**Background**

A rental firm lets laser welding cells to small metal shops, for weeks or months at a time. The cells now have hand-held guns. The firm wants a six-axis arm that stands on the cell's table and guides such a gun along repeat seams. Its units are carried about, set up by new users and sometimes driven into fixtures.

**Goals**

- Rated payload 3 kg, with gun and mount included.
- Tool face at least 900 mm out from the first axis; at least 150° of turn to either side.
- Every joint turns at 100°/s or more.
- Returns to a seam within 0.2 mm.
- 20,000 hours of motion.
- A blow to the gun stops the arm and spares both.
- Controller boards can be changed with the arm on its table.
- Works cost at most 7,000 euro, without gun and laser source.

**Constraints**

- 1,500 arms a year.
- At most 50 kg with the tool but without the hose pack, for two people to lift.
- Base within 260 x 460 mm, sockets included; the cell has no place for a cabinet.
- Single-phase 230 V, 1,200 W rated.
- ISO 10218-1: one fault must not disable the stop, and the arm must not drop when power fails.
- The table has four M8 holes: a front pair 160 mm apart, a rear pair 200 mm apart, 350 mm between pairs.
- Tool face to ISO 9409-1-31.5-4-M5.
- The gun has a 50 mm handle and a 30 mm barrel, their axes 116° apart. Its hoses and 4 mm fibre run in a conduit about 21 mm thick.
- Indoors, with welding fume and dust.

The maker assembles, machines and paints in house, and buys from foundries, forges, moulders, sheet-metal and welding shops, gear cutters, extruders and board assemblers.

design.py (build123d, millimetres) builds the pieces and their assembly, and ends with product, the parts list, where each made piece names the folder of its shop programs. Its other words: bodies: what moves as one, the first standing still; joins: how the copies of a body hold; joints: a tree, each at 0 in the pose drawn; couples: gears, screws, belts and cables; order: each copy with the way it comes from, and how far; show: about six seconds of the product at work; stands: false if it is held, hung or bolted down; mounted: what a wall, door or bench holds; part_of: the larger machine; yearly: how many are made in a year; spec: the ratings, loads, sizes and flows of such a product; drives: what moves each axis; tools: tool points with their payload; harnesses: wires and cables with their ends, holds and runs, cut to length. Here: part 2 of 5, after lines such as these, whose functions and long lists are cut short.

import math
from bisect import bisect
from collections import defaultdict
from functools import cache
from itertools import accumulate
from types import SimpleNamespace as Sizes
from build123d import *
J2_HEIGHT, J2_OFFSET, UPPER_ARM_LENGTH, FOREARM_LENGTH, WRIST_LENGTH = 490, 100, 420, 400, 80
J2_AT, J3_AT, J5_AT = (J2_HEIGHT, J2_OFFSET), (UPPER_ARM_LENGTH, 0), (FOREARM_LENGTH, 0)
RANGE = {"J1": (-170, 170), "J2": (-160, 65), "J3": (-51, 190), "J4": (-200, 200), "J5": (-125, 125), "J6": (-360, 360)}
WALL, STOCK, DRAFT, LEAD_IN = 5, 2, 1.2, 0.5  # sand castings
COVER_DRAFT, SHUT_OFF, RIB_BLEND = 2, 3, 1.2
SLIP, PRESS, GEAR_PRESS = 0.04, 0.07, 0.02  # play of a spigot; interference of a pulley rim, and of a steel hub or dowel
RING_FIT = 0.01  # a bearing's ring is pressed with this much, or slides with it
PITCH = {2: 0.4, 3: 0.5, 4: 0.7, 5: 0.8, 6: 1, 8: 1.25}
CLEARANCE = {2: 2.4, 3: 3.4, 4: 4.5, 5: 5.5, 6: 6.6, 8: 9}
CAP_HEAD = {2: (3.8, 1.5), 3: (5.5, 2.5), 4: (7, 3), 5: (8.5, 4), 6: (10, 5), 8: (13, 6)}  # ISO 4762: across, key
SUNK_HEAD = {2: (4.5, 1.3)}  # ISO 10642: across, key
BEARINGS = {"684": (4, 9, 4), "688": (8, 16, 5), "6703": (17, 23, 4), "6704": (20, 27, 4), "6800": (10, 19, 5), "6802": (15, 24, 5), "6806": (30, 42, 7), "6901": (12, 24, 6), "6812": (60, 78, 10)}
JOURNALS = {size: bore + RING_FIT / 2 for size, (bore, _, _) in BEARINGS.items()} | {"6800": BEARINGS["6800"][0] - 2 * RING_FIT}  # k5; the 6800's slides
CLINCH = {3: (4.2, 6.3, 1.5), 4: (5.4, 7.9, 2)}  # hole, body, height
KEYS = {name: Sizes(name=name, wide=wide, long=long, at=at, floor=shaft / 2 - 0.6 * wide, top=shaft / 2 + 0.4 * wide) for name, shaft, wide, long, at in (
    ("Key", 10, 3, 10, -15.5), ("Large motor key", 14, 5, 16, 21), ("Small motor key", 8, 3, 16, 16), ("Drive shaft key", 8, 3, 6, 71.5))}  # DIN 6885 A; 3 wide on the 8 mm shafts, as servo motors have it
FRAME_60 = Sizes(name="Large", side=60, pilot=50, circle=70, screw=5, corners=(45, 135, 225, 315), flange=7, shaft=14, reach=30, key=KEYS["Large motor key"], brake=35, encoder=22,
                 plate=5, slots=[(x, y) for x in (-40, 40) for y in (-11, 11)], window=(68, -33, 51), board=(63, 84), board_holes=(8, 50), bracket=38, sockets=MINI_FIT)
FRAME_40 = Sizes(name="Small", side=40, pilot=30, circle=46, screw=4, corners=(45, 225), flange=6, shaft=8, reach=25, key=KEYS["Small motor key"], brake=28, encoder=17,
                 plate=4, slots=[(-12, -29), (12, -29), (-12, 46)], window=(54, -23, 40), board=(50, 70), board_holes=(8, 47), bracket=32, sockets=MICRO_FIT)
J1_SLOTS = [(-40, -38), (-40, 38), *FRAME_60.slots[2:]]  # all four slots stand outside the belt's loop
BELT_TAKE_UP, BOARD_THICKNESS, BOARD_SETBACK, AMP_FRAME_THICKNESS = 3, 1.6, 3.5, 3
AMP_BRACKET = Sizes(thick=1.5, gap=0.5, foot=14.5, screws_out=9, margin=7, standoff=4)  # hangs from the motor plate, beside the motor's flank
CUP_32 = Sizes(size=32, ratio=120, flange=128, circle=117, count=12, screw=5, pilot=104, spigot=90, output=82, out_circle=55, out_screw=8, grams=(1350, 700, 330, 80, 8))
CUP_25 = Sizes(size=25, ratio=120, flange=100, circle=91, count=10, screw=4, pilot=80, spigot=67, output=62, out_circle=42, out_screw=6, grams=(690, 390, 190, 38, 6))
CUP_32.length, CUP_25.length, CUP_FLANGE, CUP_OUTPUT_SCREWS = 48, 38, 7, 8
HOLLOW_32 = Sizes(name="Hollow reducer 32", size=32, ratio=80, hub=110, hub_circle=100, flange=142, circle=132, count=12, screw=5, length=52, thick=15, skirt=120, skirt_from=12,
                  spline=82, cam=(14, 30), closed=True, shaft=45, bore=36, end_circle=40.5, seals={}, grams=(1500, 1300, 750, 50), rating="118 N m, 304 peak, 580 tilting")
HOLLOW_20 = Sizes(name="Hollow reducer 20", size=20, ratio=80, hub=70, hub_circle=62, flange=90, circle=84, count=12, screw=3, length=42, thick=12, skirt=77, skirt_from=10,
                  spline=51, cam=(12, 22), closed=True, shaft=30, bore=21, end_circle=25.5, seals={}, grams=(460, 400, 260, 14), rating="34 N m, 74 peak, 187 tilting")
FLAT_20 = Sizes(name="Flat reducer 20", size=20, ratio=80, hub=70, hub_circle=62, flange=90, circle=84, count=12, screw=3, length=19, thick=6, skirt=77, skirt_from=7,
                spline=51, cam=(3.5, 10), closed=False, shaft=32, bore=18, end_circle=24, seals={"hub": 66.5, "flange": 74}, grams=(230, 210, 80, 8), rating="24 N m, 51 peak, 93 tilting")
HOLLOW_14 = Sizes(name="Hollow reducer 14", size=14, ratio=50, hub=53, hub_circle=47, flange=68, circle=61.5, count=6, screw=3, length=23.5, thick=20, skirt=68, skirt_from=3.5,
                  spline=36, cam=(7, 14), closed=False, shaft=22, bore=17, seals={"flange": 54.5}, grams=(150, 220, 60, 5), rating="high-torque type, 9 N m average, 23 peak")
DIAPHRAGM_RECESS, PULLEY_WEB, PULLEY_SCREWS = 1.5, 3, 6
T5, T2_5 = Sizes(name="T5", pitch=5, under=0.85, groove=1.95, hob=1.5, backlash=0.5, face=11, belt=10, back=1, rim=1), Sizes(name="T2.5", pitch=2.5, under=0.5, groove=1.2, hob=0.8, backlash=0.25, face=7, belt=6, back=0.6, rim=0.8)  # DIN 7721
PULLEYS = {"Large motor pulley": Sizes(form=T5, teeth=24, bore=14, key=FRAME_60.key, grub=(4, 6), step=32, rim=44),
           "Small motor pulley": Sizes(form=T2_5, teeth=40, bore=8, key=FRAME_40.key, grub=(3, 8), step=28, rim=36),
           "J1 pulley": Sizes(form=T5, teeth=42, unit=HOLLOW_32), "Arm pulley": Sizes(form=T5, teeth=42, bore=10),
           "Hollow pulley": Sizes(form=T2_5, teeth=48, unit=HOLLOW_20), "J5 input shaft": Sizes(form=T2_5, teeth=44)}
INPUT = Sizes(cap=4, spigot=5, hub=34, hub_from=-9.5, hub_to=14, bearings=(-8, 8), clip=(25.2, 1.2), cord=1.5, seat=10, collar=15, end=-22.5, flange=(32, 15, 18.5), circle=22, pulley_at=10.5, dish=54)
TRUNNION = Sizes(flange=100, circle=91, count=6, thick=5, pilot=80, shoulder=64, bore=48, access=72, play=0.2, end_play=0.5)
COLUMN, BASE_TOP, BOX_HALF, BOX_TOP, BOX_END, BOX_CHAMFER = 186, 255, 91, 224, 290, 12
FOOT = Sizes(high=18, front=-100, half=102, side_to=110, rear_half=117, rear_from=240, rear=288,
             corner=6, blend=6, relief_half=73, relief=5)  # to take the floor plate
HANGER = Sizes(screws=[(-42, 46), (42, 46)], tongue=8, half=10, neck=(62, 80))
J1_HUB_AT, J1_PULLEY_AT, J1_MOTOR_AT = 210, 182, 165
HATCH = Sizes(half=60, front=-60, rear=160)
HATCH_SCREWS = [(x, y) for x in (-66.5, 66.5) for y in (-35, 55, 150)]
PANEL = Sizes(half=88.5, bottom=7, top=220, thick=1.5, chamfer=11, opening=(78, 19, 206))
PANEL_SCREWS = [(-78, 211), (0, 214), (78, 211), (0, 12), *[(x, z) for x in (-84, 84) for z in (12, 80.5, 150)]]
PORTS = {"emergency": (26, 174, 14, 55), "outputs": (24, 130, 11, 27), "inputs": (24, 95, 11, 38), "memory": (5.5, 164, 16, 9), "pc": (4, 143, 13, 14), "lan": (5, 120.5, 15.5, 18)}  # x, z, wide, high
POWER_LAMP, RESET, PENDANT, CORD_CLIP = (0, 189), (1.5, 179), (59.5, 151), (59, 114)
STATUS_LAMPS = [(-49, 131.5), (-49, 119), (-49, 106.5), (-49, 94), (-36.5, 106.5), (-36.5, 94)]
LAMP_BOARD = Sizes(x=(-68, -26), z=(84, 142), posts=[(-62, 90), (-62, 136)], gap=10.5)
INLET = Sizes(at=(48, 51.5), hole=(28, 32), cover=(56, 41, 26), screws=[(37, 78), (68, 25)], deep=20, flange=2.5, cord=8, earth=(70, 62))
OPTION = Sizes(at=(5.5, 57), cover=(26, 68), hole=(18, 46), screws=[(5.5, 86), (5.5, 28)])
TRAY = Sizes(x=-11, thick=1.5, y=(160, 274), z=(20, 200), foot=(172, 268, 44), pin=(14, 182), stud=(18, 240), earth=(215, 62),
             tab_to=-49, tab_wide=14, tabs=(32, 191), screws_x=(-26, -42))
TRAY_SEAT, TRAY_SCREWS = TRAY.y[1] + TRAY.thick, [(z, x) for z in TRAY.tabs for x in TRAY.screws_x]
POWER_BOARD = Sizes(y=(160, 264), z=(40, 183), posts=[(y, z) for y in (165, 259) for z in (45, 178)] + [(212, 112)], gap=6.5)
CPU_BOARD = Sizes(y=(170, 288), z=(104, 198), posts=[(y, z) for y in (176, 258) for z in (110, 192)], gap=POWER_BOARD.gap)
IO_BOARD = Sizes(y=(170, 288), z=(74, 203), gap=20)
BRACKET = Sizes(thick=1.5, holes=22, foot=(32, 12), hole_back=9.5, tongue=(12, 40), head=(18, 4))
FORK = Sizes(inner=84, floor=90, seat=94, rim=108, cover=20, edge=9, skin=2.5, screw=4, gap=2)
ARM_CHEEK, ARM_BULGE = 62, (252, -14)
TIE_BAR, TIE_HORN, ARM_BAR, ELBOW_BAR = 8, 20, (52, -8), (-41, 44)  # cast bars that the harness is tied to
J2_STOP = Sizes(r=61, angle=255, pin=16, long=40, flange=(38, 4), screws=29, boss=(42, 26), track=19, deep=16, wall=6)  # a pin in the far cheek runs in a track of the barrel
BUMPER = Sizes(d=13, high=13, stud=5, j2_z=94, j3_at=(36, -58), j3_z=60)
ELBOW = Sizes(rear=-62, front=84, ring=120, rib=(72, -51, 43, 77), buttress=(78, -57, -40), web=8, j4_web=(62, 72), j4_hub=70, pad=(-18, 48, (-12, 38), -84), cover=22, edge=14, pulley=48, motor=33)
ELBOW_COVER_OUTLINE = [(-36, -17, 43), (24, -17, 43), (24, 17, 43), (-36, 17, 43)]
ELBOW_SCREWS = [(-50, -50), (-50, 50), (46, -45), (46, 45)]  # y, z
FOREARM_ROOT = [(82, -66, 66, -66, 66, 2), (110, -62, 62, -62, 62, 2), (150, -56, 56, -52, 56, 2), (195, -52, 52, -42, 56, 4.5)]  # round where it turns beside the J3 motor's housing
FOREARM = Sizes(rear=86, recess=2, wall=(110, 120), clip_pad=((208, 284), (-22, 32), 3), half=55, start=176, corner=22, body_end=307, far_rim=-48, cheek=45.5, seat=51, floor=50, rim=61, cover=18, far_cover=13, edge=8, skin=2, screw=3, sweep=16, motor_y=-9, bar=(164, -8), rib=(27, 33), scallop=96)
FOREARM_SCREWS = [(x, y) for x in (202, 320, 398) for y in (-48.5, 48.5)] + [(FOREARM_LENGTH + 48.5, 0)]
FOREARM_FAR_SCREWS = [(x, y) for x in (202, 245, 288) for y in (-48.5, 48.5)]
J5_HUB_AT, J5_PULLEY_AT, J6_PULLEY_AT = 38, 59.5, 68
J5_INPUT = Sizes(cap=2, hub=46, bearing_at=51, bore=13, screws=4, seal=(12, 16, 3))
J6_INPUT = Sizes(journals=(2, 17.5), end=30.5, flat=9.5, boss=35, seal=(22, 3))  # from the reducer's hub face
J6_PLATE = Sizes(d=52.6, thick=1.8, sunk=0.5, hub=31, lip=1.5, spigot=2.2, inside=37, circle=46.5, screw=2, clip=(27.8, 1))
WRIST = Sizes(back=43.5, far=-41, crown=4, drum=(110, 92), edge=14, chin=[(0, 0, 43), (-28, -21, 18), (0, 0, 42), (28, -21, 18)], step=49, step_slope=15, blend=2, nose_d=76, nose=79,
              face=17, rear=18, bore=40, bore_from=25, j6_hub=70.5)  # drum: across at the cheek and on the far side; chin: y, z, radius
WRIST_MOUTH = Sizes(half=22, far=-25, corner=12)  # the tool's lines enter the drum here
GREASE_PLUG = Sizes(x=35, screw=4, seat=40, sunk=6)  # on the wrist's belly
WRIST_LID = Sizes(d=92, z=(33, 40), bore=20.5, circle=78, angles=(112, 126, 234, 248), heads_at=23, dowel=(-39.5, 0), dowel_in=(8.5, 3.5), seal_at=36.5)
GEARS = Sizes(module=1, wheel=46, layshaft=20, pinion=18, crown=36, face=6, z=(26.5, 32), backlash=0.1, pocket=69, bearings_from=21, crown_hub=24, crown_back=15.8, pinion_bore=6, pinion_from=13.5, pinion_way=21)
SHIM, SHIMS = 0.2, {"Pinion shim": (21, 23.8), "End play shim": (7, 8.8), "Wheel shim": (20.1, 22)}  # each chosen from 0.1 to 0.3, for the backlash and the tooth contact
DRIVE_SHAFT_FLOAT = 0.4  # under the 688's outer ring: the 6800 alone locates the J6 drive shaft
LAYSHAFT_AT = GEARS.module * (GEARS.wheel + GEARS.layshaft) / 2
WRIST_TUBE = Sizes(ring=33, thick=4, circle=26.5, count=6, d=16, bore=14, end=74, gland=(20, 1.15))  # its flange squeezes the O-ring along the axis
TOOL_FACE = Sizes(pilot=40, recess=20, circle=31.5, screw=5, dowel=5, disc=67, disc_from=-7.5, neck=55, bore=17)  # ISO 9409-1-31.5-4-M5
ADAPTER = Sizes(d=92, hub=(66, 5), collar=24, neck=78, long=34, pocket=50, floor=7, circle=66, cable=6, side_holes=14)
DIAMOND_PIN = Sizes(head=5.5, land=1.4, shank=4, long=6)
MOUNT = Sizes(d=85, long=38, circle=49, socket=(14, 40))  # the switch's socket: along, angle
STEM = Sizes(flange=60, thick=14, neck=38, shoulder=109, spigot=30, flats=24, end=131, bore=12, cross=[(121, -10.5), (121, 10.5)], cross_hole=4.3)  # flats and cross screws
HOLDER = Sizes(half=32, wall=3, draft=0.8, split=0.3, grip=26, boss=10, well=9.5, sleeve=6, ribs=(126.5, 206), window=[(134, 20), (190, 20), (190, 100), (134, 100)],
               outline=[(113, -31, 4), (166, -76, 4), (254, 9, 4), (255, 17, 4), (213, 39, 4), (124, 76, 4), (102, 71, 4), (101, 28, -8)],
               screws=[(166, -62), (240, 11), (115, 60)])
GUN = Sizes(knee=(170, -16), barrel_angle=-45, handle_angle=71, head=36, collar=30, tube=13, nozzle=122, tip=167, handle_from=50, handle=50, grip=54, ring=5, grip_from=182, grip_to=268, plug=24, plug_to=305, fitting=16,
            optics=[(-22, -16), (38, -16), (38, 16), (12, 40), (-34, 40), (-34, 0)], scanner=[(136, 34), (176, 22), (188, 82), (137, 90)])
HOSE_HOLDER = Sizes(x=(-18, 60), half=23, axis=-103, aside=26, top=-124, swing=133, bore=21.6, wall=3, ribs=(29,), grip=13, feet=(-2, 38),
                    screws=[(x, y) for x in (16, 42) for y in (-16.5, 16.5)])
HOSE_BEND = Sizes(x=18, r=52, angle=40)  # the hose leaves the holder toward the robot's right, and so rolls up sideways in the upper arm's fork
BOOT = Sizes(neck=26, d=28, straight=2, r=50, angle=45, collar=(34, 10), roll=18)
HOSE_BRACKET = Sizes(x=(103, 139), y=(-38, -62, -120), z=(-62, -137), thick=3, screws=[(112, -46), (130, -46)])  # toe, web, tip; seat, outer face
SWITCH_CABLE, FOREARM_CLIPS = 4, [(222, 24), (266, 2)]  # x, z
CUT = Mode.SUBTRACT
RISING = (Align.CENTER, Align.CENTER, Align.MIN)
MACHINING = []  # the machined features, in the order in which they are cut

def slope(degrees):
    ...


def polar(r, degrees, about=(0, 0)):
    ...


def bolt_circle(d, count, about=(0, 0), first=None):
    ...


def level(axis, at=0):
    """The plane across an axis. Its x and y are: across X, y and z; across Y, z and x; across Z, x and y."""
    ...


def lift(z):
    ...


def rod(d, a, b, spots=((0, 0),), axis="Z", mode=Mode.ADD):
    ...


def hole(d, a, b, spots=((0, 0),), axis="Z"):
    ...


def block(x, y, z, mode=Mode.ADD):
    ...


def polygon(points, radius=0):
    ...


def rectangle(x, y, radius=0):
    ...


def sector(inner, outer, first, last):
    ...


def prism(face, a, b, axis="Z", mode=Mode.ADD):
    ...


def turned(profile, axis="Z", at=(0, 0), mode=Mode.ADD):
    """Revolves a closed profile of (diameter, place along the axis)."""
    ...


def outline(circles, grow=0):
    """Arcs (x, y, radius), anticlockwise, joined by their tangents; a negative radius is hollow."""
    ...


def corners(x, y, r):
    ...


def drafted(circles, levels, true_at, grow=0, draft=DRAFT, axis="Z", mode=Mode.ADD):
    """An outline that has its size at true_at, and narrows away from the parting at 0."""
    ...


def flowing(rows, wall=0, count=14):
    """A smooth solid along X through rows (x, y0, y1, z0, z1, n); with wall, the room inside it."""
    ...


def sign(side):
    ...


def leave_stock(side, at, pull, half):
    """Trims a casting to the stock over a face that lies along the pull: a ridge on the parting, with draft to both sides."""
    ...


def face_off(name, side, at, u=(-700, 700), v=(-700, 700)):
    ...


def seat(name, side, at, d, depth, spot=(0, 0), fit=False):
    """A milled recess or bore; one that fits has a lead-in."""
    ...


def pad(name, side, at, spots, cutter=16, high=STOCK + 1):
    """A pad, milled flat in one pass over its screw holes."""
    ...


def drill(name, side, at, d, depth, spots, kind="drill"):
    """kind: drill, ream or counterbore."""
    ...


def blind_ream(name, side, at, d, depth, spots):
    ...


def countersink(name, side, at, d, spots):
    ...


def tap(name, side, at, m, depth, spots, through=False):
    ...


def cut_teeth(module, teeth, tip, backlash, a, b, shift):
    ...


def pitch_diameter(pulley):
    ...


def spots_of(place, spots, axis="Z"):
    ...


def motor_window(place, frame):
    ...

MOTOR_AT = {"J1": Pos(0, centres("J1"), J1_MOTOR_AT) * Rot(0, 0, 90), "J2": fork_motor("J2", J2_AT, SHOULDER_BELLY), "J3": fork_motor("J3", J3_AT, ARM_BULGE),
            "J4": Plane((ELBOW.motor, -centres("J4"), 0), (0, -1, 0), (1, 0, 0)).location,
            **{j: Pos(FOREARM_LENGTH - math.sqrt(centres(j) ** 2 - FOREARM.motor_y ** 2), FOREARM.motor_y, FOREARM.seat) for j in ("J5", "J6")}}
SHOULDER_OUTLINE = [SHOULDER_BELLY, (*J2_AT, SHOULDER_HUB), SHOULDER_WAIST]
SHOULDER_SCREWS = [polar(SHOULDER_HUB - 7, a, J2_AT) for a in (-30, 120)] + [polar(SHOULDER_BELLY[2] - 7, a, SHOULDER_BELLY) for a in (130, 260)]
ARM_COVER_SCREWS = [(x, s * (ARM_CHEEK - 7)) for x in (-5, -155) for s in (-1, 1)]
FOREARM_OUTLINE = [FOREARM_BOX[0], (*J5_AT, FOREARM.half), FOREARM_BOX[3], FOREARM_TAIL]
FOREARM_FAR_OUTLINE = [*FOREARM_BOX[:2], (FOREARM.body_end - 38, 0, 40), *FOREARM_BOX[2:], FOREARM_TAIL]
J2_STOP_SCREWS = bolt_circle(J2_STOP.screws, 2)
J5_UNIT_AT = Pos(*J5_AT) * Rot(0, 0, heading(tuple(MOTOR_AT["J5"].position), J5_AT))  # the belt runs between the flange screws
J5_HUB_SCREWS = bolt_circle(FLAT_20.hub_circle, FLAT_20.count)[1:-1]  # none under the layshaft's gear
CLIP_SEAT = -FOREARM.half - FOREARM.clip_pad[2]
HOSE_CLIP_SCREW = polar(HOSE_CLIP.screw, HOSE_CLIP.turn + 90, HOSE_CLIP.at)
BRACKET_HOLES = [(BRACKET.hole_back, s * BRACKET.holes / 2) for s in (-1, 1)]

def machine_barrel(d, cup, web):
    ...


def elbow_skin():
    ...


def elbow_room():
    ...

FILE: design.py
def make_elbow():
    motor_face, posts, (x0, x1, (z0, z1), top) = ELBOW.motor + FRAME_40.plate, spots_of(MOTOR_AT["J4"], FRAME_40.slots, "X"), ELBOW.pad
    with BuildPart() as elbow:
        add(elbow_skin())
        add(elbow_room(), mode=CUT)
        machine_barrel(ELBOW.ring, CUP_25, ELBOW.web)
        drill("bumper cradle", "+Z", ELBOW.rib[3], BUMPER.d, ELBOW.rib[3] - BUMPER.j3_z, [BUMPER.j3_at], "counterbore")
        tap("bumper", "+Z", BUMPER.j3_z, BUMPER.stud, 7.5, [BUMPER.j3_at])
        face_off("front", "+X", ELBOW.front)
        seat("J4 reducer pilot", "+X", ELBOW.j4_web[1], HOLLOW_20.hub, ELBOW.j4_web[1] - ELBOW.j4_hub, fit=True)
        drill("J4 reducer screws", "+X", ELBOW.j4_hub, CLEARANCE[3], ELBOW.j4_hub - ELBOW.j4_web[0] + STOCK, bolt_circle(HOLLOW_20.hub_circle, HOLLOW_20.count))
        face_off("cover rim", "-X", ELBOW.rear)
        seat("screw face", "-X", ELBOW.j4_web[0] - STOCK - 1, HOLLOW_20.hub, STOCK + 1)
        pad("motor post", "-X", motor_face, posts[:2])
        pad("motor post", "-X", motor_face, posts[2:])
        pad("room for the motor's shaft", "-X", ELBOW.j4_web[0], spots_of(MOTOR_AT["J4"], [(0, 0)], "X"))
        tap("motor plate", "-X", motor_face, 4, 9, posts)
        tap("cover screws", "-X", ELBOW.rear, 4, 9, ELBOW_SCREWS)
        face_off("hose holder pad", "-Y", top, (z0 - 4, z1 + 4), (x0 - 4, x1 + 4))
        tap("hose holder", "-Y", top, 4, 12, [(HOSE_HOLDER.aside, x) for x in HOSE_HOLDER.feet], through=True)
    return elbow.part


@cache
def forearm_skin():
    f = FOREARM
    with BuildPart() as skin:
        prism(outline(FOREARM_OUTLINE), f.far_rim - 6, f.rim + 6)
        drafted(corners((-90, f.cheek), (f.body_end + 3, 520), f.sweep), (-60, 0, 60), 0, draft=-DRAFT, axis="Y", mode=CUT)
        fillet([e for e in skin.edges(Select.LAST) if abs(e.center().Y) > f.half - 0.1 and f.body_end < e.center().X < f.body_end + 3 and e.center().Z < f.cheek - f.sweep and e.length > 50], 4)
        for end in RANGE["J5"]:  # room for the tool adapter at both ends of the wrist's swing
            with Locations(Pos(*J5_AT) * Rot(0, 0, end) * level("X", WRIST_LENGTH).location):
                Cylinder(f.scallop / 2, ADAPTER.long, align=RISING, mode=CUT)
        leave_stock("+Z", f.rim, "Y", f.half)
        leave_stock("-Z", f.far_rim, "Y", f.half)
        add(flowing(FOREARM_ROOT))
        drafted(corners(f.clip_pad[1], f.clip_pad[0], 6), (2 - f.half, CLIP_SEAT), CLIP_SEAT, draft=20, axis="Y")
        leave_stock("-X", f.rear, "Y", FOREARM_ROOT[0][2])
    return skin.part


@cache
def forearm_room():
    f, motors = FOREARM, [MOTOR_AT["J5"], MOTOR_AT["J6"]]
    with BuildPart() as room:
        add(flowing(FOREARM_ROOT, WALL))
        block(f.wall, (-80, 80), (-80, 80), CUT)
        rod(HOLLOW_20.shaft, f.wall[0] - 1, f.wall[1] + 1, axis="X")
        prism(outline(FOREARM_FAR_OUTLINE, -WALL), f.far_rim - 8, f.cheek)
        prism(outline(FOREARM_OUTLINE, 1), f.cheek - 1, f.rim, mode=CUT)
        prism(outline(FOREARM_OUTLINE, 1 - WALL), f.floor, f.rim + 8)
        for s in (-1, 1):  # ribs along the cheek
            block((f.body_end - 7, FOREARM_LENGTH - 24), [s * y for y in f.rib], (f.cheek, f.rim + STOCK), CUT)
        rod(9, f.cheek, f.rim + 8, FOREARM_SCREWS, mode=CUT)
        rod(9, f.far_rim - 8, f.far_rim + 12, FOREARM_FAR_SCREWS, mode=CUT)
        rod(FLAT_20.flange, f.cheek, f.seat + STOCK, [J5_AT], mode=CUT)
        rod(10, f.cheek - 7, f.seat + STOCK, [spot for motor in motors for spot in spots_of(motor, FRAME_40.slots)], mode=CUT)
        rod(TIE_BAR, -f.half - 5, f.half + 5, [(f.bar[1], f.bar[0])], "Y", CUT)
        rod(FLAT_20.skirt - 2 * STOCK, f.cheek - 1, f.rim, [J5_AT])
        for motor in motors:
            prism(motor_window(motor, FRAME_40), f.cheek - 10, f.rim)
    return room.part


def make_forearm():
    f = FOREARM
    with BuildPart() as forearm:
        add(forearm_skin())
        add(forearm_room(), mode=CUT)
        face_off("cover rim", "+Z", f.rim, (f.start - 6, 700))
        seat("flange seat", "+Z", f.rim, FLAT_20.flange + 1, f.rim - f.seat, J5_AT)
        seat("pilot bore", "+Z", f.seat, FLAT_20.skirt, f.seat - f.cheek + 0.5, J5_AT, fit=True)
        posts = [spots_of(MOTOR_AT[joint], FRAME_40.slots) for joint in ("J5", "J6")]
        for spots in posts:
            pad("motor pad", "+Z", f.seat, spots[:2], 12, f.rim - f.seat)
            pad("motor pad", "+Z", f.seat, spots[2:], 12, f.rim - f.seat)
        tap("motor plates", "+Z", f.seat, 4, 8, posts[0] + posts[1])
        tap("flange screws", "+Z", f.seat, 3, f.seat - f.cheek, spots_of(J5_UNIT_AT, bolt_circle(FLAT_20.circle, FLAT_20.count)), through=True)
        tap("cover screws", "+Z", f.rim, f.screw, 7.5, FOREARM_SCREWS)
        face_off("cover rim", "-Z", f.far_rim, (f.start - 6, 700))
        tap("cover screws", "-Z", f.far_rim, f.screw, 7.5, FOREARM_FAR_SCREWS)
        face_off("root", "-X", f.rear)
        seat("J4 reducer pilot", "-X", f.wall[0], HOLLOW_20.flange, f.recess, fit=True)
        seat("sleeve recess", "-X", f.wall[0] + f.recess, HOLLOW_20.shaft + 10.2, 2)
        tap("J4 reducer screws", "-X", f.wall[0] + f.recess, HOLLOW_20.screw, f.wall[1] - f.wall[0] - f.recess, bolt_circle(HOLLOW_20.circle, HOLLOW_20.count), through=True)
        tap("cable clips", "-Y", CLIP_SEAT, 3, WALL + f.clip_pad[2], [(z, x) for x, z in FOREARM_CLIPS], through=True)
    return forearm.part


@cache
def wrist_skin():
    """A drum on the J5 axis, whose flanks run on to a chin; from there it steps down to the nose."""
    w, far_out = WRIST, 2 * WRIST.nose_d
    with BuildPart() as chin:
        prism(outline(w.chin), 0, w.step, "X")
        turned([(0, 0), (far_out, 0), (far_out, w.step - w.nose_d / 2 * slope(w.step_slope)), (w.nose_d, w.step), (0, w.step)], "X", mode=Mode.INTERSECT)
        rod(w.nose_d, w.step, w.nose + 10, axis="X")
        fillet([edge for face in chin.faces().filter_by(GeomType.CONE) for wire in face.wires() for edge in wire.edges() if edge.geom_type != GeomType.LINE], w.blend)
    with BuildPart() as skin:
        add([wrist_drum(), chin.part])
        leave_stock("+Z", w.back, "Y", w.drum[0] / 2)
        leave_stock("+X", w.nose, "Y", w.nose_d / 2)
    return skin.part


def wrist_drum(wall=0):
    w, (near, far) = WRIST, (d - 2 * wall for d in WRIST.drum)
    with BuildPart() as drum:
        turned([(0, w.far + wall - w.crown), (far, w.far + wall), (near, w.back + 5), (0, w.back + 5)])
        fillet(drum.edges().filter_by(GeomType.CIRCLE).filter_by(lambda e: abs(e.radius - far / 2) < 0.1), w.edge - wall)
    return drum.part


@cache
def wrist_rooms():
    """The gear case, the bore of the nose, and the dry room that the tool's lines pass."""
    w, m, unit_from, prints = WRIST, WRIST_MOUTH, WRIST.j6_hub - HOLLOW_14.length, 25
    with BuildPart() as side:
        rod(WRIST_LID.d - 2 * STOCK, WRIST_LID.z[0] + STOCK, w.back + prints)
        rod(GEARS.pocket - 2 * STOCK, GEARS.z[0] + STOCK, w.back)
    with BuildPart() as front:
        rod(HOLLOW_14.flange - 2 * STOCK, unit_from + STOCK, w.nose + prints, axis="X")
        rod(w.bore - 2 * STOCK, w.bore_from + STOCK, w.nose, axis="X")
    with BuildPart() as rear:
        add(wrist_drum(WALL))
        block((-w.drum[0], w.rear - STOCK), (-w.drum[0], w.drum[0]), (w.face, -w.drum[0]), Mode.INTERSECT)
        prism(rectangle((-m.half, m.half), (m.far, w.face), m.corner), -w.drum[0] / 2 - prints, 0, "X")
    return side.part, front.part, rear.part


def make_wrist():
    w, lid, plug, unit_from, floor = WRIST, WRIST_LID, GREASE_PLUG, WRIST.j6_hub - HOLLOW_14.length, GEARS.z[0] - 0.5
    screws, tube, plate_at = [polar(lid.circle / 2, a) for a in lid.angles], WRIST_TUBE, unit_from - J6_PLATE.sunk
    with BuildPart() as wrist:
        add(wrist_skin())
        add(wrist_rooms(), mode=CUT)
        face_off("back", "+Z", w.back)
        seat("lid pilot", "+Z", w.back, lid.d, w.back - lid.z[0], fit=True)
        seat("wheel pocket", "+Z", lid.z[0], GEARS.pocket, lid.z[0] - floor)
        seat("drive shaft bearing", "+Z", floor, BEARINGS["688"][1] + RING_FIT, floor - GEARS.bearings_from + DRIVE_SHAFT_FLOAT, fit=True)
        seat("inner ring relief", "+Z", GEARS.bearings_from - DRIVE_SHAFT_FLOAT, 13.4, 0.6)
        seat("layshaft bearing", "+Z", lid.z[0], BEARINGS["6802"][1] + RING_FIT, lid.z[0] - GEARS.bearings_from + SHIM, (LAYSHAFT_AT, 0), fit=True)
        seat("way for the pinion", "+Z", GEARS.bearings_from - SHIM, GEARS.pinion_way, GEARS.bearings_from - GEARS.pinion_from, (LAYSHAFT_AT, 0))
        blind_ream("lid dowel", "+Z", lid.z[0], TOOL_FACE.dowel - GEAR_PRESS, lid.dowel_in[0], [lid.dowel])
        drill("lid screws", "+Z", lid.z[0], CLEARANCE[4], lid.z[0] - lid.heads_at, screws)
        drill("lid screws", "-Z", w.far - w.crown, 8, lid.heads_at - w.far + w.crown, screws, "counterbore")
        face_off("nose", "+X", w.nose)
        seat("J6 reducer seat", "+X", w.nose, HOLLOW_14.flange, w.nose - unit_from, fit=True)
        seat("bearing plate seat", "+X", unit_from, HOLLOW_14.hub, J6_PLATE.sunk)
        seat("bevel room", "+X", plate_at, w.bore, plate_at - w.bore_from, fit=True)
        seat("tube bore", "+X", w.bore_from, tube.d + 0.2, w.bore_from - w.rear + STOCK + 0.5)
        tap("J6 reducer screws", "+X", unit_from, 3, 6, bolt_circle(HOLLOW_14.circle, HOLLOW_14.count, first=0))
        tap("bearing plate screws", "+X", plate_at, J6_PLATE.screw, 5, bolt_circle(J6_PLATE.circle, 4))
        drill("tube flange face", "-X", w.rear - STOCK, tube.ring + 0.5, STOCK, [(0, 0)], "counterbore")
        drill("O-ring gland", "-X", w.rear, *tube.gland, [(0, 0)], "counterbore")
        drill("grease plug", "+Y", plug.seat + plug.sunk, 8, plug.sunk, [(0, plug.x)], "counterbore")
        drill("grease way", "+Y", plug.seat, plug.screw - PITCH[plug.screw], plug.seat - w.bore / 2 + 2, [(0, plug.x)])
        tap("grease plug", "+Y", plug.seat, plug.screw, 8, [(0, plug.x)])
        tap("tube screws", "-X", w.rear, 2, 4.4, bolt_circle(tube.circle, tube.count, first=0))
    return wrist.part


# ================================================================ moulded covers: the rim lies on z = 0
def cover(circles, high, edge, skin, screws, m):
    well = CAP_HEAD[m][0] + 1.2
    with BuildPart() as room:
        drafted(circles, (0, high - skin), 0, -skin, COVER_DRAFT)
        fillet(room.edges().group_by(Axis.Z)[-1], edge - skin)
        for spot in screws:
            turned([(0, 0), (well + 1.6 * skin, 0), (well + 1.6 * skin + 1, high), (0, high)], at=spot, mode=CUT)
    with BuildPart() as shell:
        drafted(circles, (0, high), 0, 0, COVER_DRAFT)
        fillet(shell.edges().group_by(Axis.Z)[-1], edge)
        add(room.part, mode=CUT)
        for spot in screws:
            turned([(0, 0), (CLEARANCE[m], 0), (CLEARANCE[m], skin), (well, skin), (well + 0.6, high), (0, high)], at=spot, mode=CUT)
    return shell.part


def make_left_shoulder_cover():
    return cover(SHOULDER_OUTLINE, FORK.cover, FORK.edge, FORK.skin, SHOULDER_SCREWS, FORK.screw)


def make_right_shoulder_cover():
    with BuildPart() as shell:
        mirror(make_left_shoulder_cover(), Plane.XZ)
    return shell.part


def make_upper_arm_cover():
    return cover([(-math.dist(ARM_BULGE, J3_AT), 0, ARM_CHEEK), (0, 0, ARM_CHEEK)], FORK.cover, FORK.edge, FORK.skin, ARM_COVER_SCREWS, FORK.screw)


def make_elbow_cover():
    return cover(ELBOW_COVER_OUTLINE, ELBOW.cover, ELBOW.edge, FORK.skin, ELBOW_SCREWS, FORK.screw)


def make_forearm_belt_cover():
    return cover(FOREARM_OUTLINE, FOREARM.cover, FOREARM.edge, FOREARM.skin, FOREARM_SCREWS, FOREARM.screw)


def make_forearm_motor_cover():
    return cover(FOREARM_FAR_OUTLINE, FOREARM.far_cover, FOREARM.edge, FOREARM.skin, FOREARM_FAR_SCREWS, FOREARM.screw)


def make_inlet_cover():
    (wide, high, deep), (x0, z0) = INLET.cover, INLET.at
    box, ears = corners((-high / 2, high / 2), (-wide / 2, wide / 2), 5), [(z - z0, x - x0) for x, z in INLET.screws]
    with BuildPart() as shell:
        for u, v in ears:
            drafted([(u, v, 4.5), (u / 2, v, 4.5)], (0, 2), 0, draft=COVER_DRAFT)
        prism(outline(box, -1), 0, 2, mode=CUT)
        add(cover(box, deep, 3, 2, [], 3))
        hole(CLEARANCE[3], 0, 2, ears)
        prism(polygon([(-7.5, -1), (7.5, -1), (6.5, 16), (-6.5, 16)]), -high / 2 - 1, 4 - high / 2, "X", CUT)  # the mains cord leaves here
    return shell.part


# ================================================================ turned pieces
def chamfered(points, size):
    """The profile with its square outside corners broken."""
    out, n = [], len(points)
    for k, (d, z) in enumerate(points):
        (d0, z0), (d1, z1) = points[k - 1], points[(k + 1) % n]
        come, go = Vector((d - d0) / 2, z - z0), Vector((d1 - d) / 2, z1 - z)
        c = min(size, come.length / 3, go.length / 3) // 0.1 * 0.1
        if d and c > 0.05 and come.cross(go).Z > 0 and abs(come.dot(go)) < 1e-9:
            out += [(d + 2 * c * v.X, z + c * v.Y) for v in (-come.normalized(), go.normalized())]
        else:
            out.append((d, z))
    return out


def steps(start, *stages):
    """Stages (diameter, up to) as the points of a profile."""
    ends = [start, *(z for _, z in stages)]
    return [point for (d, z), z0 in zip(stages, ends) for point in ((d, z0), (d, z))]


def turn(start, outside, inside=None, edge=0.51):
    """A blank from the lathe: its outside and its bore as stages along Z."""
    profile = chamfered(steps(start, *outside) + steps(start, *(inside or [(0, outside[-1][1])]))[::-1], edge)
    MACHINING.append(Sizes(kind="turn", profile=profile))
    turned(profile)


def groove(name, d, mouth, a, b):
    MACHINING.append(Sizes(kind="groove", name=name, d=d, mouth=mouth, z=(a, b)))
    turned([(d, a), (d, b), (mouth, b), (mouth, a)], mode=CUT)


def hob(module, teeth, tip, backlash, a, b, shift=0):
    MACHINING.append(Sizes(kind="hob", module=module, teeth=teeth, backlash=backlash, shift=shift, z=(a, b)))
    cut_teeth(module, teeth, tip, backlash, a, b, shift)


def keyway(key, a, b):
    MACHINING.append(Sizes(kind="broach", wide=key.wide, to=key.top + 0.2, z=(a, b)))
    block((0, key.top + 0.2), (-key.wide / 2, key.wide / 2), (a, b), CUT)


def key_ends(key):
    return [(0, key.at + s * (key.long - key.wide) / 2) for s in (-1, 1)]


def key_seat(key):
    pad("key seat, DIN 6885", "+X", key.floor, key_ends(key), key.wide)


def hob_grooves(p, tip):
    """Belt grooves, from the nearest stock hob, shifted to the groove's depth"""
    hob(p.form.hob, p.teeth, tip, p.form.backlash, 0, p.form.face, round((tip / 2 - p.form.groove) / p.form.hob - p.teeth / 2 + 1.25, 2))


def outside_diameter(pulley):
    return round(pitch_diameter(pulley) - PULLEYS[pulley].form.under, 2)


def motor_pulley(name):
    """Keyed; its set screw bears on the key."""
    p, tip = PULLEYS[name], outside_diameter(name)
    face, rim, grub = p.form.face, p.form.rim, p.grub[0]
    with BuildPart() as wheel:
        turn(-rim, [(p.step + PRESS, 0), (tip, face), (p.step + PRESS, face + rim)], [(p.bore, face + rim)], 0.21)
        drill("set screw mouth", "+X", tip / 2, grub + 0.5, p.form.groove, [(0, face / 2)], "counterbore")
        tap("set screw", "+X", tip / 2 - p.form.groove, grub, (tip - p.bore) / 2 - p.form.groove, [(0, face / 2)], through=True)
        keyway(p.key, -rim, face + rim)
        hob_grooves(p, tip)
    return wheel.part


def hollow_pulley(name):
    """Centred on a reducer's hollow shaft, and bolted to its end."""
    p, tip = PULLEYS[name], outside_diameter(name)
    with BuildPart() as wheel:
        turn(0, [(tip, p.form.face)], [(p.unit.bore - 1, PULLEY_WEB), (p.unit.shaft, p.form.face)], 0.31)
        drill("shaft screws", "-Z", 0, CLEARANCE[3], PULLEY_WEB, bolt_circle(p.unit.end_circle, PULLEY_SCREWS))
        hob_grooves(p, tip)
    return wheel.part


def make_large_motor_pulley():
    return motor_pulley("Large motor pulley")


def make_small_motor_pulley():
    return motor_pulley("Small motor pulley")


def make_j1_pulley():
    return hollow_pulley("J1 pulley")


def make_hollow_pulley():
    return hollow_pulley("Hollow pulley")


def make_arm_pulley():
    p, tip = PULLEYS["Arm pulley"], outside_diameter("Arm pulley")
    with BuildPart() as wheel:
        turn(0, [(tip, T5.face)], [(INPUT.dish, T5.face - PULLEY_WEB), (p.bore, T5.face)], 0.31)
        drill("shaft screws", "+Z", T5.face, CLEARANCE[3], PULLEY_WEB, bolt_circle(INPUT.circle, 4))
        hob_grooves(p, tip)
    return wheel.part


def pulley_rim(p):
    with BuildPart() as rim:
        turn(0, [(p.rim, p.form.rim)], [(p.step, p.form.rim)], 0.11)
    return rim.part


def make_large_pulley_rim():
    return pulley_rim(PULLEYS["Large motor pulley"])

def make_small_pulley_rim():
    return pulley_rim(PULLEYS["Small motor pulley"])


def o_ring_groove(bore):
    return bore - 1.6 * INPUT.cord


def input_cap(cup):
    """The inner bearing is fixed. The outer one lies inside the pulley, and slides against a wave spring."""
    i, (_, bearing, wide) = INPUT, BEARINGS["6901"]
    clip_at = i.bearings[0] + wide
    with BuildPart() as cap:
        turn(i.hub_from, [(i.hub, -i.spigot), (cup.spigot - SLIP, 0), (cup.flange, i.cap), (i.hub, i.hub_to)],
             [(bearing - 4, i.bearings[0]), (bearing - RING_FIT, clip_at + i.clip[1] / 2), (bearing + RING_FIT, i.hub_to)])
        groove("O-ring groove", o_ring_groove(cup.spigot), cup.spigot, -3.3, -1.3)
        groove("circlip groove, DIN 472", i.clip[0], bearing - 1, clip_at, clip_at + i.clip[1] + 0.1)
        drill("flange screws", "+Z", i.cap, CLEARANCE[cup.screw], i.cap, bolt_circle(cup.circle, cup.count))
    return cap.part


def make_j2_input_cap():
    return input_cap(CUP_32)


def make_j3_input_cap():
    return input_cap(CUP_25)


def make_input_shaft():
    i, wide = INPUT, BEARINGS["6901"][2]
    d, under, over = i.flange
    with BuildPart() as shaft:
        turn(i.end, [(i.seat - SLIP / 2, i.bearings[0] + 0.3), (JOURNALS["6901"], i.bearings[1] + wide), (i.collar, under), (d, over), (PULLEYS["Arm pulley"].bore - SLIP, over + PULLEY_WEB)], edge=0.31)
        tap("pulley screws", "+Z", over, 3, over - under, bolt_circle(i.circle, 4), through=True)
        tap("end screw", "-Z", i.end, 4, 9, [(0, 0)])
        key_seat(KEYS["Key"])
    return shaft.part


def make_bearing_spacer():
    (bore, _, wide), (inner, outer) = BEARINGS["6901"], INPUT.bearings
    with BuildPart() as spacer:
        turn(inner + wide, [(INPUT.collar, outer)], [(bore + 0.1, outer)], 0.21)
    return spacer.part


def make_trunnion():
    """It slides in with its bearing, centres itself on the reducer's axis before its screws are tightened, and takes no end load."""
    t, (journal, _, wide), cheek = TRUNNION, BEARINGS["6812"], FORK.seat - FORK.inner
    end = cheek + FORK.gap + wide + 1
    with BuildPart() as trunnion:
        turn(-t.thick, [(t.flange, 0), (t.pilot - t.play, cheek - 2), (t.shoulder, cheek + FORK.gap), (journal + RING_FIT, end)], [(t.bore, end)], 1.01)
        drill("flange screws", "-Z", -t.thick, CLEARANCE[4], t.thick, bolt_circle(t.circle, t.count))
        tap("jacking screws", "-Z", -t.thick, 4, t.thick, bolt_circle(t.circle, 2, first=0), through=True)
    return trunnion.part


def make_stop_pin():
    s, (d, thick) = J2_STOP, J2_STOP.flange
    with BuildPart() as pin:
        turn(-thick, [(d, 0), (s.pin - SLIP / 2, s.long)], edge=1.01)
        drill("screws", "-Z", -thick, CLEARANCE[4], thick, J2_STOP_SCREWS)
    return pin.part


def cable_sleeve(unit, long):
    with BuildPart() as sleeve:
        turn(-long, [(unit.bore - 2.4, 0), (unit.shaft + 10, 2)], [(unit.bore - 6, 2)])
    return sleeve.part


def make_j1_cable_sleeve():
    return cable_sleeve(HOLLOW_32, J1_HUB_AT + HOLLOW_32.length - J1_PULLEY_AT + 6)


def make_j4_cable_sleeve():
    return cable_sleeve(HOLLOW_20, ELBOW.j4_hub + HOLLOW_20.length - ELBOW.pulley + 10)


def make_j5_input_cap():
    u, i, (_, bearing, wide), face = FLAT_20, J5_INPUT, BEARINGS["6806"], J5_HUB_AT + FLAT_20.length
    with BuildPart() as cap:
        turn(i.bearing_at, [(i.hub, face - DIAPHRAGM_RECESS + 0.2), (u.hub - SLIP, face), (u.flange, face + i.cap)], [(bearing - RING_FIT, i.bearing_at + wide), (bearing - 3, face + i.cap)], 0.31)
        drill("flange screws", "+Z", face + i.cap, CLEARANCE[u.screw], i.cap, bolt_circle(u.circle, u.count))
    return cap.part


def make_j5_input_shaft():
    """Hollow, with its pulley at z = 0. It runs in the cap and the wrist lid, and carries the wave generator between them."""
    u, i, top, tip = FLAT_20, J5_INPUT, J5_PULLEY_AT + T2_5.face, outside_diameter("J5 input shaft")
    (_, bearing, wide), face, lid = BEARINGS["6800"], top - i.bearing_at, top - J5_HUB_AT
    end = lid + BEARINGS["6703"][2]
    with BuildPart() as shaft:
        turn(0, [(tip, T2_5.face), (u.shaft, face - BEARINGS["6806"][2]), (JOURNALS["6806"], face), (u.bore - SLIP / 2, lid), (JOURNALS["6703"], end)],
             [(bearing - RING_FIT, wide), (i.seal[1], wide + 0.5 + i.seal[2]), (i.bore, end)], 0.31)
        tap("wave generator screws", "+Z", face, 3, 7.5, bolt_circle(u.end_circle, i.screws))
        hob_grooves(PULLEYS["J5 input shaft"], tip)
    return shaft.part


def make_wrist_lid():
    lid, (_, bearing, wide), (_, middle, deep) = WRIST_LID, BEARINGS["684"], BEARINGS["6703"]
    with BuildPart() as plate:
        turn(lid.z[0], [(lid.d - SLIP, lid.z[1])], [(lid.bore, J5_HUB_AT - deep - 0.2), (middle + RING_FIT, J5_HUB_AT), (FLAT_20.hub, lid.z[1])])
        groove("O-ring groove", o_ring_groove(lid.d), lid.d, lid.seal_at - 1, lid.seal_at + 1)
        drill("reducer screws", "-Z", lid.z[0], CLEARANCE[3], J5_HUB_AT - lid.z[0], J5_HUB_SCREWS)
        seat("layshaft bearing", "-Z", lid.z[0], bearing + RING_FIT, wide + SHIM, (LAYSHAFT_AT, 0), fit=True)
        blind_ream("dowel", "-Z", lid.z[0], TOOL_FACE.dowel, lid.dowel_in[1] - 0.5, [lid.dowel])
        tap("wrist screws", "-Z", lid.z[0], 4, lid.z[1] - lid.z[0], [polar(lid.circle / 2, a) for a in lid.angles], through=True)
    return plate.part


def make_j6_drive_shaft():
    g, top, end = GEARS, J5_PULLEY_AT + T2_5.face, J6_PULLEY_AT + T2_5.face + 1
    tip = g.module * (g.wheel + 2)
    with BuildPart() as shaft:
        turn(g.bearings_from, [(JOURNALS["688"], g.z[0] - 0.5), (10, g.z[0]), (tip, g.z[1]), (J5_INPUT.seal[0], top - BEARINGS["6800"][2]), (JOURNALS["6800"], J6_PULLEY_AT - T2_5.rim), (FRAME_40.shaft - SLIP / 2, end)], edge=0.31)
        key_seat(KEYS["Drive shaft key"])
        hob(g.module, g.wheel, tip, g.backlash, *g.z)
    return shaft.part


def make_layshaft():
    g, tip, lid = GEARS, GEARS.module * (GEARS.layshaft + 2), WRIST_LID.z[0]
    with BuildPart() as shaft:
        turn(g.pinion_from, [(g.pinion_bore + GEAR_PRESS, g.bearings_from), (JOURNALS["6802"], g.z[0] - 0.5), (17, g.z[0]), (tip, g.z[1]), (5.4, lid), (JOURNALS["684"], lid + BEARINGS["684"][2] - 0.3)], edge=0.31)
        pad("flat for the pinion", "+X", g.pinion_bore / 2 - 0.5, [(y, g.bearings_from - 4.5) for y in (-5, 5)], 8)
        hob(g.module, g.layshaft, tip, g.backlash, *g.z)
    return shaft.part


def make_j6_bearing_plate():
    """Centred in the bevel room and screwed to the wrist, it holds the bevel wheel's bearing between a lip and a snap ring."""
    p, front, (_, bearing, wide), face = J6_PLATE, J6_INPUT.journals[1], BEARINGS["6704"], HOLLOW_14.length + J6_PLATE.sunk
    with BuildPart() as plate:
        turn(front - p.lip, [(p.hub, face - p.thick), (p.d, face), (WRIST.bore - SLIP / 2, face + p.spigot)], [(bearing - 2, front), (bearing - RING_FIT, face), (p.inside, face + p.spigot)], 0.31)
        groove("snap ring groove", p.clip[0], bearing - 1, front + wide, front + wide + p.clip[1] + 0.1)
        countersink("screws", "-Z", face - p.thick, SUNK_HEAD[p.screw][0], bolt_circle(p.circle, 4))
        drill("screws", "-Z", face - p.thick, CLEARANCE[p.screw], p.thick, bolt_circle(p.circle, 4))
    return plate.part


def make_wrist_tube():
    t = WRIST_TUBE
    with BuildPart() as tube:
        turn(-t.thick, [(t.ring, 0), (t.d, t.end - WRIST.rear)], [(t.bore + 3, -t.thick / 2), (t.bore, t.end - WRIST.rear)], 1.01)
        drill("screws", "-Z", -t.thick, CLEARANCE[2], t.thick, bolt_circle(t.circle, t.count, first=0))
        drill("screws", "-Z", -t.thick, 4.2, t.thick / 2, bolt_circle(t.circle, t.count, first=0), "counterbore")
    return tube.part


def hub_recess(unit):
    return unit.hub_circle - 2 * unit.screw


def make_tool_flange():
    f, i, back, (_, bearing, wide) = TOOL_FACE, J6_INPUT, WRIST.j6_hub - WRIST_LENGTH, BEARINGS["6704"]
    floor = back - i.journals[0]
    with BuildPart() as flange:
        turn(floor - wide, [(i.boss, back - 1.8), (hub_recess(HOLLOW_14) - SLIP, back), (f.neck, f.disc_from), (f.disc, -4), (f.pilot - SLIP / 2, 0)],
             [(bearing + RING_FIT, floor + 0.5), (i.seal[0], floor + 0.5 + i.seal[1]), (f.bore, -5), (f.recess, 0)])
        drill("reducer screws", "+Z", -4, CLEARANCE[3], -4 - back, bolt_circle(HOLLOW_14.hub_circle, HOLLOW_14.count, first=0))
        drill("reducer screws", "+Z", -4, 6, 3.2, bolt_circle(HOLLOW_14.hub_circle, HOLLOW_14.count, first=0), "counterbore")
        blind_ream("dowel", "+Z", 0, f.dowel, 6, [(f.circle / 2, 0)])
        tap("tool screws", "+Z", 0, f.screw, 8.2, bolt_circle(f.circle, 4))
    return flange.part


def make_tool_adapter():
    a, f = ADAPTER, TOOL_FACE
    with BuildPart() as adapter:
        turn(-3, [a.hub, (a.d, a.collar), (a.neck, a.long)], [(f.pilot, 0), (WRIST_TUBE.bore, a.floor), (a.pocket, a.long)], 1.01)
        drill("flange screws", "+Z", a.floor, CLEARANCE[f.screw], a.floor, bolt_circle(f.circle, 4))
        drill("dowel", "+Z", a.floor, DIAMOND_PIN.shank, a.floor, [(f.circle / 2, 0)], "ream")
        tap("mount screws", "+Z", a.long, 5, 11, bolt_circle(a.circle, 4))
        drill("cable way", "+X", a.neck / 2, a.cable, (a.neck - a.pocket) / 2 + 1, [(0, (a.collar + a.long) / 2)])
        for side in ("+X", "-X", "+Y", "-Y"):
            tap("side hole", side, sign(side) * a.d / 2, 5, 8, [(0, a.side_holes) if "X" in side else (a.side_holes, 0)])
    return adapter.part


def make_holder_stem():
    s, start = STEM, ADAPTER.long + MOUNT.long
    with BuildPart() as stem:
        turn(start - 2, [(s.spigot - SLIP, start), (s.flange, start + s.thick), (s.neck, s.end)], [(s.bore, s.end)], 1.01)
        drill("mount screws", "-Z", start, CLEARANCE[4], s.thick, bolt_circle(MOUNT.circle, 4))
        for side in ("-Y", "+Y"):
            for z in (s.end - 6, s.shoulder + 8):
                pad("flat", side, sign(side) * s.flats / 2, [(z, x) for x in (-s.flange / 2, s.flange / 2)], 16, s.neck / 2)
        drill("cross screws", "+Y", s.flats / 2, s.cross_hole, s.flats, s.cross)
    return stem.part


# ================================================================ sheet metal
def bracket_screws(frame):
    b = AMP_BRACKET
    return [(s * (frame.bracket / 2 - b.margin), frame.side / 2 + b.gap + b.screws_out) for s in (-1, 1)]


def motor_plate(frame, slots):
    half = frame.side / 2
    with BuildPart() as plate:
        with BuildSketch():
            RectangleRounded(frame.side + 4, frame.side + 4, 3)
            add(rectangle((-frame.bracket / 2, frame.bracket / 2), (0, half + AMP_BRACKET.gap + AMP_BRACKET.foot), 3))
            if frame is FRAME_60:
                RectangleRounded(2 * (frame.slots[-1][0] + 8), 2 * (frame.slots[-1][1] + 7), 8)
                if slots is J1_SLOTS:
                    add(rectangle((slots[0][0] - 8, slots[0][0] + 14), (slots[0][1] - 7, slots[1][1] + 7), 6))
            else:
                add(rectangle((-half, half), (frame.slots[0][1] - 5.5, 0), 4))
                add(rectangle((frame.slots[2][0] - 7, frame.slots[2][0] + 7), (0, frame.slots[2][1] + 5.5), 5.5))
            Circle(frame.pilot / 2 + 0.15, mode=CUT)
            with Locations(*slots):
                SlotCenterToCenter(BELT_TAKE_UP, CLEARANCE[4], mode=CUT)
        extrude(amount=frame.plate)
        tap("motor screws", "+Z", frame.plate, frame.screw, frame.plate, [polar(frame.circle / 2, a) for a in frame.corners], through=True)
        tap("amplifier bracket", "+Z", frame.plate, 3, frame.plate, bracket_screws(frame), through=True)
    return plate.part


def make_large_motor_plate():
    return motor_plate(FRAME_60, FRAME_60.slots)


def make_j1_motor_plate():
    return motor_plate(FRAME_60, J1_SLOTS)


def make_small_motor_plate():
    return motor_plate(FRAME_40, FRAME_40.slots)


def bend(axis, centre, start, thick, a, b):
    """A quarter turn of sheet, its inner radius one thickness."""
    prism(Pos(*centre) * sector(thick, 2 * thick, start, start + 90), a, b, axis)


def make_cable_bracket():
    b, t = BRACKET, BRACKET.thick
    (wide, high), (head, lip) = b.tongue, b.head
    with BuildPart() as bracket:
        prism(rectangle((2 * t, 2 * t + b.foot[1]), (-b.foot[0] / 2, b.foot[0] / 2), 3), 0, t)
        bend("Y", (2 * t, 2 * t), 180, t, -wide / 2, wide / 2)
        prism(rectangle((-wide / 2, wide / 2), (2 * t, high)), 0, t, "X")
        prism(rectangle((-head / 2, head / 2), (high - lip, high), 1.5), 0, t, "X")
        hole(CLEARANCE[4], 0, t, BRACKET_HOLES)
    return bracket.part


def amplifier_bracket(frame):
    """Its foot is screwed under the motor plate. Y runs from there toward the encoder."""
    b, t, half = AMP_BRACKET, AMP_BRACKET.thick, frame.bracket / 2
    with BuildPart() as bracket:
        block((-half, half), (2 * t, BOARD_SETBACK + frame.board_holes[1] + b.margin), (0, t))
        bend("X", (2 * t, 2 * t), 180, t, -half, half)
        block((-half, half), (0, t), (2 * t, b.foot))
        fillet(bracket.edges().filter_by(Axis.Z).group_by(Axis.Y)[-1] + bracket.edges().filter_by(Axis.Y).group_by(Axis.Z)[-1], 3)
        hole(CLINCH[3][0], 0, t, [(0, BOARD_SETBACK + y) for y in frame.board_holes])
        hole(CLEARANCE[3], 0, t, [(b.screws_out, x) for x, _ in bracket_screws(frame)], "Y")
    return bracket.part


def make_large_amplifier_bracket():
    return amplifier_bracket(FRAME_60)


def make_small_amplifier_bracket():
    return amplifier_bracket(FRAME_40)


def make_harness_hanger():
    """The arm's harness is tied to its neck, on the J1 axis."""
    h, t, top, (head, lip) = HANGER, BRACKET.thick, J1_MOTOR_AT + FRAME_60.plate, BRACKET.head
    (x, y), knee = h.screws[1], h.tongue + 2 * t
    both_sides = lambda half: [(s * u, v) for s in (1, -1) for u, v in half[::s]]
    with BuildPart() as hanger:
        prism(polygon(both_sides([(h.half, knee), (h.half, knee + 6), (x + 6, y - 6), (x + 6, y + 3), (x + 3, y + 6)])), top - t, top)
        bend("X", (knee, top - 2 * t), 90, t, -h.half, h.half)
        tongue = [(h.half, top - 2 * t), (h.half, h.neck[1] + 5), (h.half / 2, h.neck[1]), (h.half / 2, h.neck[0]), (head / 2, h.neck[0]), (head / 2, h.neck[0] - lip)]
        prism(polygon([(z, u) for u, z in both_sides(tongue)]), h.tongue, h.tongue + t, "Y")
        hole(CLEARANCE[4], top - t, top, h.screws)
    return hanger.part


def make_hose_bracket():
    """Carries the hose pack's clip out beyond the shoulder's cover."""
    b, t = HOSE_BRACKET, HOSE_BRACKET.thick
    (toe, web, tip), (seat_at, face) = b.y, b.z
    with BuildPart() as bracket:
        block(b.x, (toe, web + 2 * t), (seat_at, seat_at - t))
        bend("X", (web + 2 * t, seat_at - 2 * t), 90, t, *b.x)
        block(b.x, (web, web + t), (seat_at - 2 * t, face + 2 * t))
        bend("X", (web - t, face + 2 * t), 270, t, *b.x)
        block(b.x, (web - t, tip), (face, face + t))
        ends = bracket.edges().filter_by(Axis.Z).group_by(Axis.Y)
        fillet(ends[0] + ends[-1], 5)
        hole(CLEARANCE[4], seat_at, seat_at - t, b.screws)
        hole(CLINCH[4][0], face, face + t, [HOSE_CLIP_SCREW])
    return bracket.part


def make_controller_tray():
    """With the connector plate off, four screws free it; it slides out to the rear, and the robot stays on its table."""
    y, t, (x, (z0, z1)) = TRAY.y, TRAY.thick, (TRAY.x, TRAY.z)
    with BuildPart() as tray:
        block((x, x + t), y, (z0 + 2 * t, z1))
        bend("Y", (z0 + 2 * t, x + 2 * t), 180, t, *TRAY.foot[:2])
        block((x + 2 * t, x + TRAY.foot[2]), TRAY.foot[:2], (z0, z0 + t))
        for z in TRAY.tabs:
            span = z - TRAY.tab_wide / 2, z + TRAY.tab_wide / 2
            bend("Z", (x - t, y[1]), 0, t, *span)
            block((TRAY.tab_to, x - t), (TRAY_SEAT, TRAY_SEAT + t), span)
        hole(CLEARANCE[4], TRAY_SEAT, TRAY_SEAT + t, TRAY_SCREWS, "Y")
        fork = [(8, TRAY.foot[0] - 1), (2.7, TRAY.foot[0] + 5), (2.7, TRAY.pin[1] + 5)]  # finds the pin in the base's floor
        prism(polygon([(TRAY.pin[0] + s * u, v) for s in (1, -1) for u, v in fork[::s]]), z0, z0 + t, mode=CUT)
        hole(4, z0, z0 + t, [TRAY.stud])
        hole(CLINCH[3][0], x, x + t, POWER_BOARD.posts + CPU_BOARD.posts, "X")
        hole(CLINCH[4][0], x, x + t, [TRAY.earth], "X")
    return tray.part


def make_floor_plate():
    with BuildPart() as plate:
        prism(rectangle((1 - FOOT.relief_half, FOOT.relief_half - 1), (HATCH.front - 8, HATCH.rear + 8), 8), 0, PANEL.thick)
        hole(CLEARANCE[4], 0, PANEL.thick, HATCH_SCREWS)
    return plate.part


def make_connector_plate():
    """Drawn from inside the base: x as in the product, y upward."""
    p = PANEL
    with BuildPart() as plate:
        prism(polygon([(-p.half, p.bottom), (p.half, p.bottom), (p.half, p.top - p.chamfer), (p.half - p.chamfer, p.top), (p.chamfer - p.half, p.top), (-p.half, p.top - p.chamfer)], 3), 0, p.thick)
        for x, z, wide, high in [*PORTS.values(), (*INLET.at, *INLET.hole), (*OPTION.at, *OPTION.hole), (*POWER_LAMP, 2.5, 4.5)]:
            prism(rectangle((x - wide / 2, x + wide / 2), (z - high / 2, z + high / 2), 0.8), 0, p.thick, mode=CUT)
        hole(CLEARANCE[4], 0, p.thick, PANEL_SCREWS + [RESET])
        hole(3.5, 0, p.thick, STATUS_LAMPS)
        hole(4, 0, p.thick, [INLET.earth])
        hole(20.3, 0, p.thick, [PENDANT])
        hole(CLINCH[3][0], 0, p.thick, INLET.screws + OPTION.screws + LAMP_BOARD.posts + [CORD_CLIP])
    return plate.part


def make_option_cover():
    with BuildPart() as plate:
        with BuildSketch():
            RectangleRounded(*OPTION.cover[::-1], 2)
            with Locations(*[(z - OPTION.at[1], x - OPTION.at[0]) for x, z in OPTION.screws]):
                Circle(CLEARANCE[3] / 2, mode=CUT)
        extrude(amount=PANEL.thick)
    return plate.part


# ================================================================ boards and their frames
def bare_board(x, y, holes, peg=0, pegs=()):
    with BuildPart() as board:
        prism(rectangle(x, y, 2), 0, BOARD_THICKNESS)
        hole(3.2, 0, BOARD_THICKNESS, holes)
        if pegs:
            hole(peg, 0, BOARD_THICKNESS, pegs)
    return board.part


def amplifier(frame):
    """Y runs from the motor's face toward its encoder."""
    (wide, long), s = frame.board, frame.sockets
    pegs = [(x, long - s.peg_back) for x in (*s.motor_pegs, *(side * s.bus_at + dx for side in (-1, 1) for dx in s.bus_pegs))]
    return bare_board((-wide / 2, wide / 2), (0, long), [(0, y) for y in frame.board_holes], 3, pegs)


def make_large_amplifier():
    return amplifier(FRAME_60)


def make_small_amplifier():
    return amplifier(FRAME_40)


def make_power_board():
    return bare_board(POWER_BOARD.z, POWER_BOARD.y, [(z, y) for y, z in POWER_BOARD.posts])


def make_processor_board():
    return bare_board(CPU_BOARD.y, CPU_BOARD.z, CPU_BOARD.posts, 3.25, [(BOX_END - 10, PORTS["lan"][1] + s * 5.7) for s in (-1, 1)])


def make_io_board():
    return bare_board(IO_BOARD.y, IO_BOARD.z, CPU_BOARD.posts, 3.2, [(IO_BOARD.y[1] - 9.1, PORTS["emergency"][1] + s * 23.5) for s in (-1, 1)])


def make_lamp_board():
    return bare_board(LAMP_BOARD.z, LAMP_BOARD.x, [(z, x) for x, z in LAMP_BOARD.posts])


def amplifier_frame(frame):
    half, (first, last), bar = frame.board[0] / 2, frame.board_holes, 4
    with BuildPart() as spacer:
        drafted(corners((-half, half), (first - bar, last + bar), 4), (0, AMP_FRAME_THICKNESS), 0, draft=COVER_DRAFT)
        drafted(corners((bar - half, half - bar), (first + bar, last - bar), 2), (0, AMP_FRAME_THICKNESS), 0, draft=COVER_DRAFT, mode=CUT)
        drafted(corners((half - 17, half + bar), (last - 2 * bar, last + 2 * bar), 1), (0, AMP_FRAME_THICKNESS), 0, draft=-COVER_DRAFT, mode=CUT)  # clears the encoder socket's pins
        hole(CLINCH[3][0] + 0.3, 0, AMP_FRAME_THICKNESS, [(0, y) for y in frame.board_holes])
    return spacer.part


def make_large_amplifier_frame():
    return amplifier_frame(FRAME_60)


def make_small_amplifier_frame():
    return amplifier_frame(FRAME_40)


# ================================================================ moulded holders
def gun_axis(angle):
    return Plane((*GUN.knee, 0), (0, 0, 1), (*polar(1, angle), 0))


def gun_spots(angle, spots):
    return spots_of(Pos(*GUN.knee) * Rot(0, 0, angle), spots)


def along_gun(angle, profile, mode=Mode.ADD):
    frame = gun_axis(angle)
    revolve(frame * Face(Wire.make_polygon([(d / 2, 0, z) for d, z in [(0, profile[0][1]), *profile, (0, profile[-1][1])]])), Axis(frame.origin, frame.z_dir), mode=mode)


def insert_hole(spot, mouth, floor):
    """For the insert's 5 mm body."""
    turned([(0, 0), (5.08 + 2 * slope(0.6) * mouth, 0), (4.92, mouth + 8), (4.5, mouth + 8), (4.5 - 2 * slope(0.6) * (floor - mouth - 8), floor), (0, floor)], at=spot, mode=CUT)


def screw_well(spot, floor, top, d=7.5):
    turned([(0, 0), (CLEARANCE[4] + 0.6, 0), (CLEARANCE[4], floor), (d, floor), (d + 0.4, top), (0, top)], at=spot, mode=CUT)


def blended(room):
    """The pockets of a moulding, open at z = 0, with a blend wherever floor, walls, ribs and bosses meet. Slivers behind bosses are filled."""
    pockets = []
    for pocket in room.solids().filter_by(lambda solid: solid.volume > 100):
        normals = lambda edge: [face.normal_at(edge @ 0.5) for face in pocket.faces() if edge in face.edges()]
        sharp = lambda pair: pair[0].get_angle(pair[-1]) > 10
        pockets.append(pocket.fillet(RIB_BLEND, [edge for edge in pocket.edges() if abs(edge.center().Z) > 0.1 and sharp(normals(edge))]))
    return pockets


@cache
def gun_holder_openings(s):
    """The seats of stem, barrel, handle and head."""
    h, flat, high = HOLDER, STEM.flats / 2, GUN.head / 2
    with BuildPart() as openings:
        prism(Face(Wire.make_circle(STEM.neck / 2)) & rectangle((-STEM.neck, STEM.neck), (-flat, flat)), STEM.shoulder - h.wall, STEM.end + 1, "X")
        along_gun(GUN.barrel_angle, steps(20, (GUN.collar, 80)))
        along_gun(GUN.handle_angle, steps(GUN.handle_from - 1, (GUN.handle, 120)))
        for window in (h.window, gun_spots(GUN.barrel_angle, [(1.02 * x, 1.03 * y) for x, y in GUN.optics])):
            extrude(lift(s * high) * polygon(window), -s * high, taper=-SHUT_OFF)
    return openings.part


def gun_holder(s):
    """Each half lies on a flat of the stem. The two cross screws pull steel sleeves and the inserts against the flats, so the nylon's creep doesn't slacken them."""
    h, flat = HOLDER, STEM.flats / 2
    with BuildPart() as room:
        extrude(Face(outline(h.outline).outer_wire().offset_2d(-2 * h.wall).offset_2d(h.wall)), h.half - h.wall, taper=h.draft)
        for x in h.ribs:
            drafted([(x, -100, 1), (x, h.window[0][1] - 1 if x > STEM.end else 100, 1)], (0, h.half), 0, draft=-h.draft, mode=CUT)
        for spot in STEM.cross + h.screws:
            turned([(0, 0), (h.boss, 0), (h.boss + 2, h.half), (0, h.half)], at=spot, mode=CUT)
    pockets = [pocket if s > 0 else pocket.mirror(Plane.XY) for pocket in blended(room.part)]
    with BuildPart() as half:
        drafted(h.outline, (s * h.split, s * h.half), 0, draft=h.draft)
        chamfer(half.edges().group_by(Axis.Z)[-1 if s > 0 else 0], 1.5)
        add([*pockets, gun_holder_openings(s)], mode=CUT)
        for spot in STEM.cross + h.screws:
            if s > 0:
                insert_hole(spot, flat if spot in STEM.cross else h.split, h.half - h.wall)
            else:
                turned([(0, h.wall - h.grip), (h.well + 4, h.wall - h.grip), (h.well + 5, 2 - h.half), (0, 2 - h.half)], at=spot)
                screw_well(spot, -h.grip, -h.half, h.well)
        for spot in STEM.cross * (s < 0):
            turned([(0, -flat), (h.sleeve + 0.2, -flat), (h.sleeve - 0.08, -h.grip), (0, -h.grip)], at=spot, mode=CUT)
    return half.part


def make_gun_holder_front():
    return gun_holder(1)


def make_gun_holder_back():
    return gun_holder(-1)


def hose_mouth(s):
    """The rear end of the bend, with X along the hose."""
    return Pos(HOSE_BEND.x, s * HOSE_BEND.r) * Rot(0, 0, -s * HOSE_BEND.angle) * Pos(0, -s * HOSE_BEND.r)


def hose_way(s):
    h, b, front = HOSE_HOLDER, HOSE_BEND, HOSE_HOLDER.x[1]
    with BuildPart() as mouth:
        turned([(0, -h.half), (h.bore + 4, -h.half), (h.bore, 0), (0, 0)], "X")
    with BuildPart() as channel:
        turned([(0, b.x), *steps(b.x, (h.bore, front - 8), (BOOT.neck, front + h.wall)), (0, front + h.wall)], "X")
        revolve(channel.faces().sort_by(Axis.X)[0], Axis((b.x, s * b.r, 0), (0, 0, -s)), b.angle)
        add(hose_mouth(s) * mouth.part)
    return channel.part
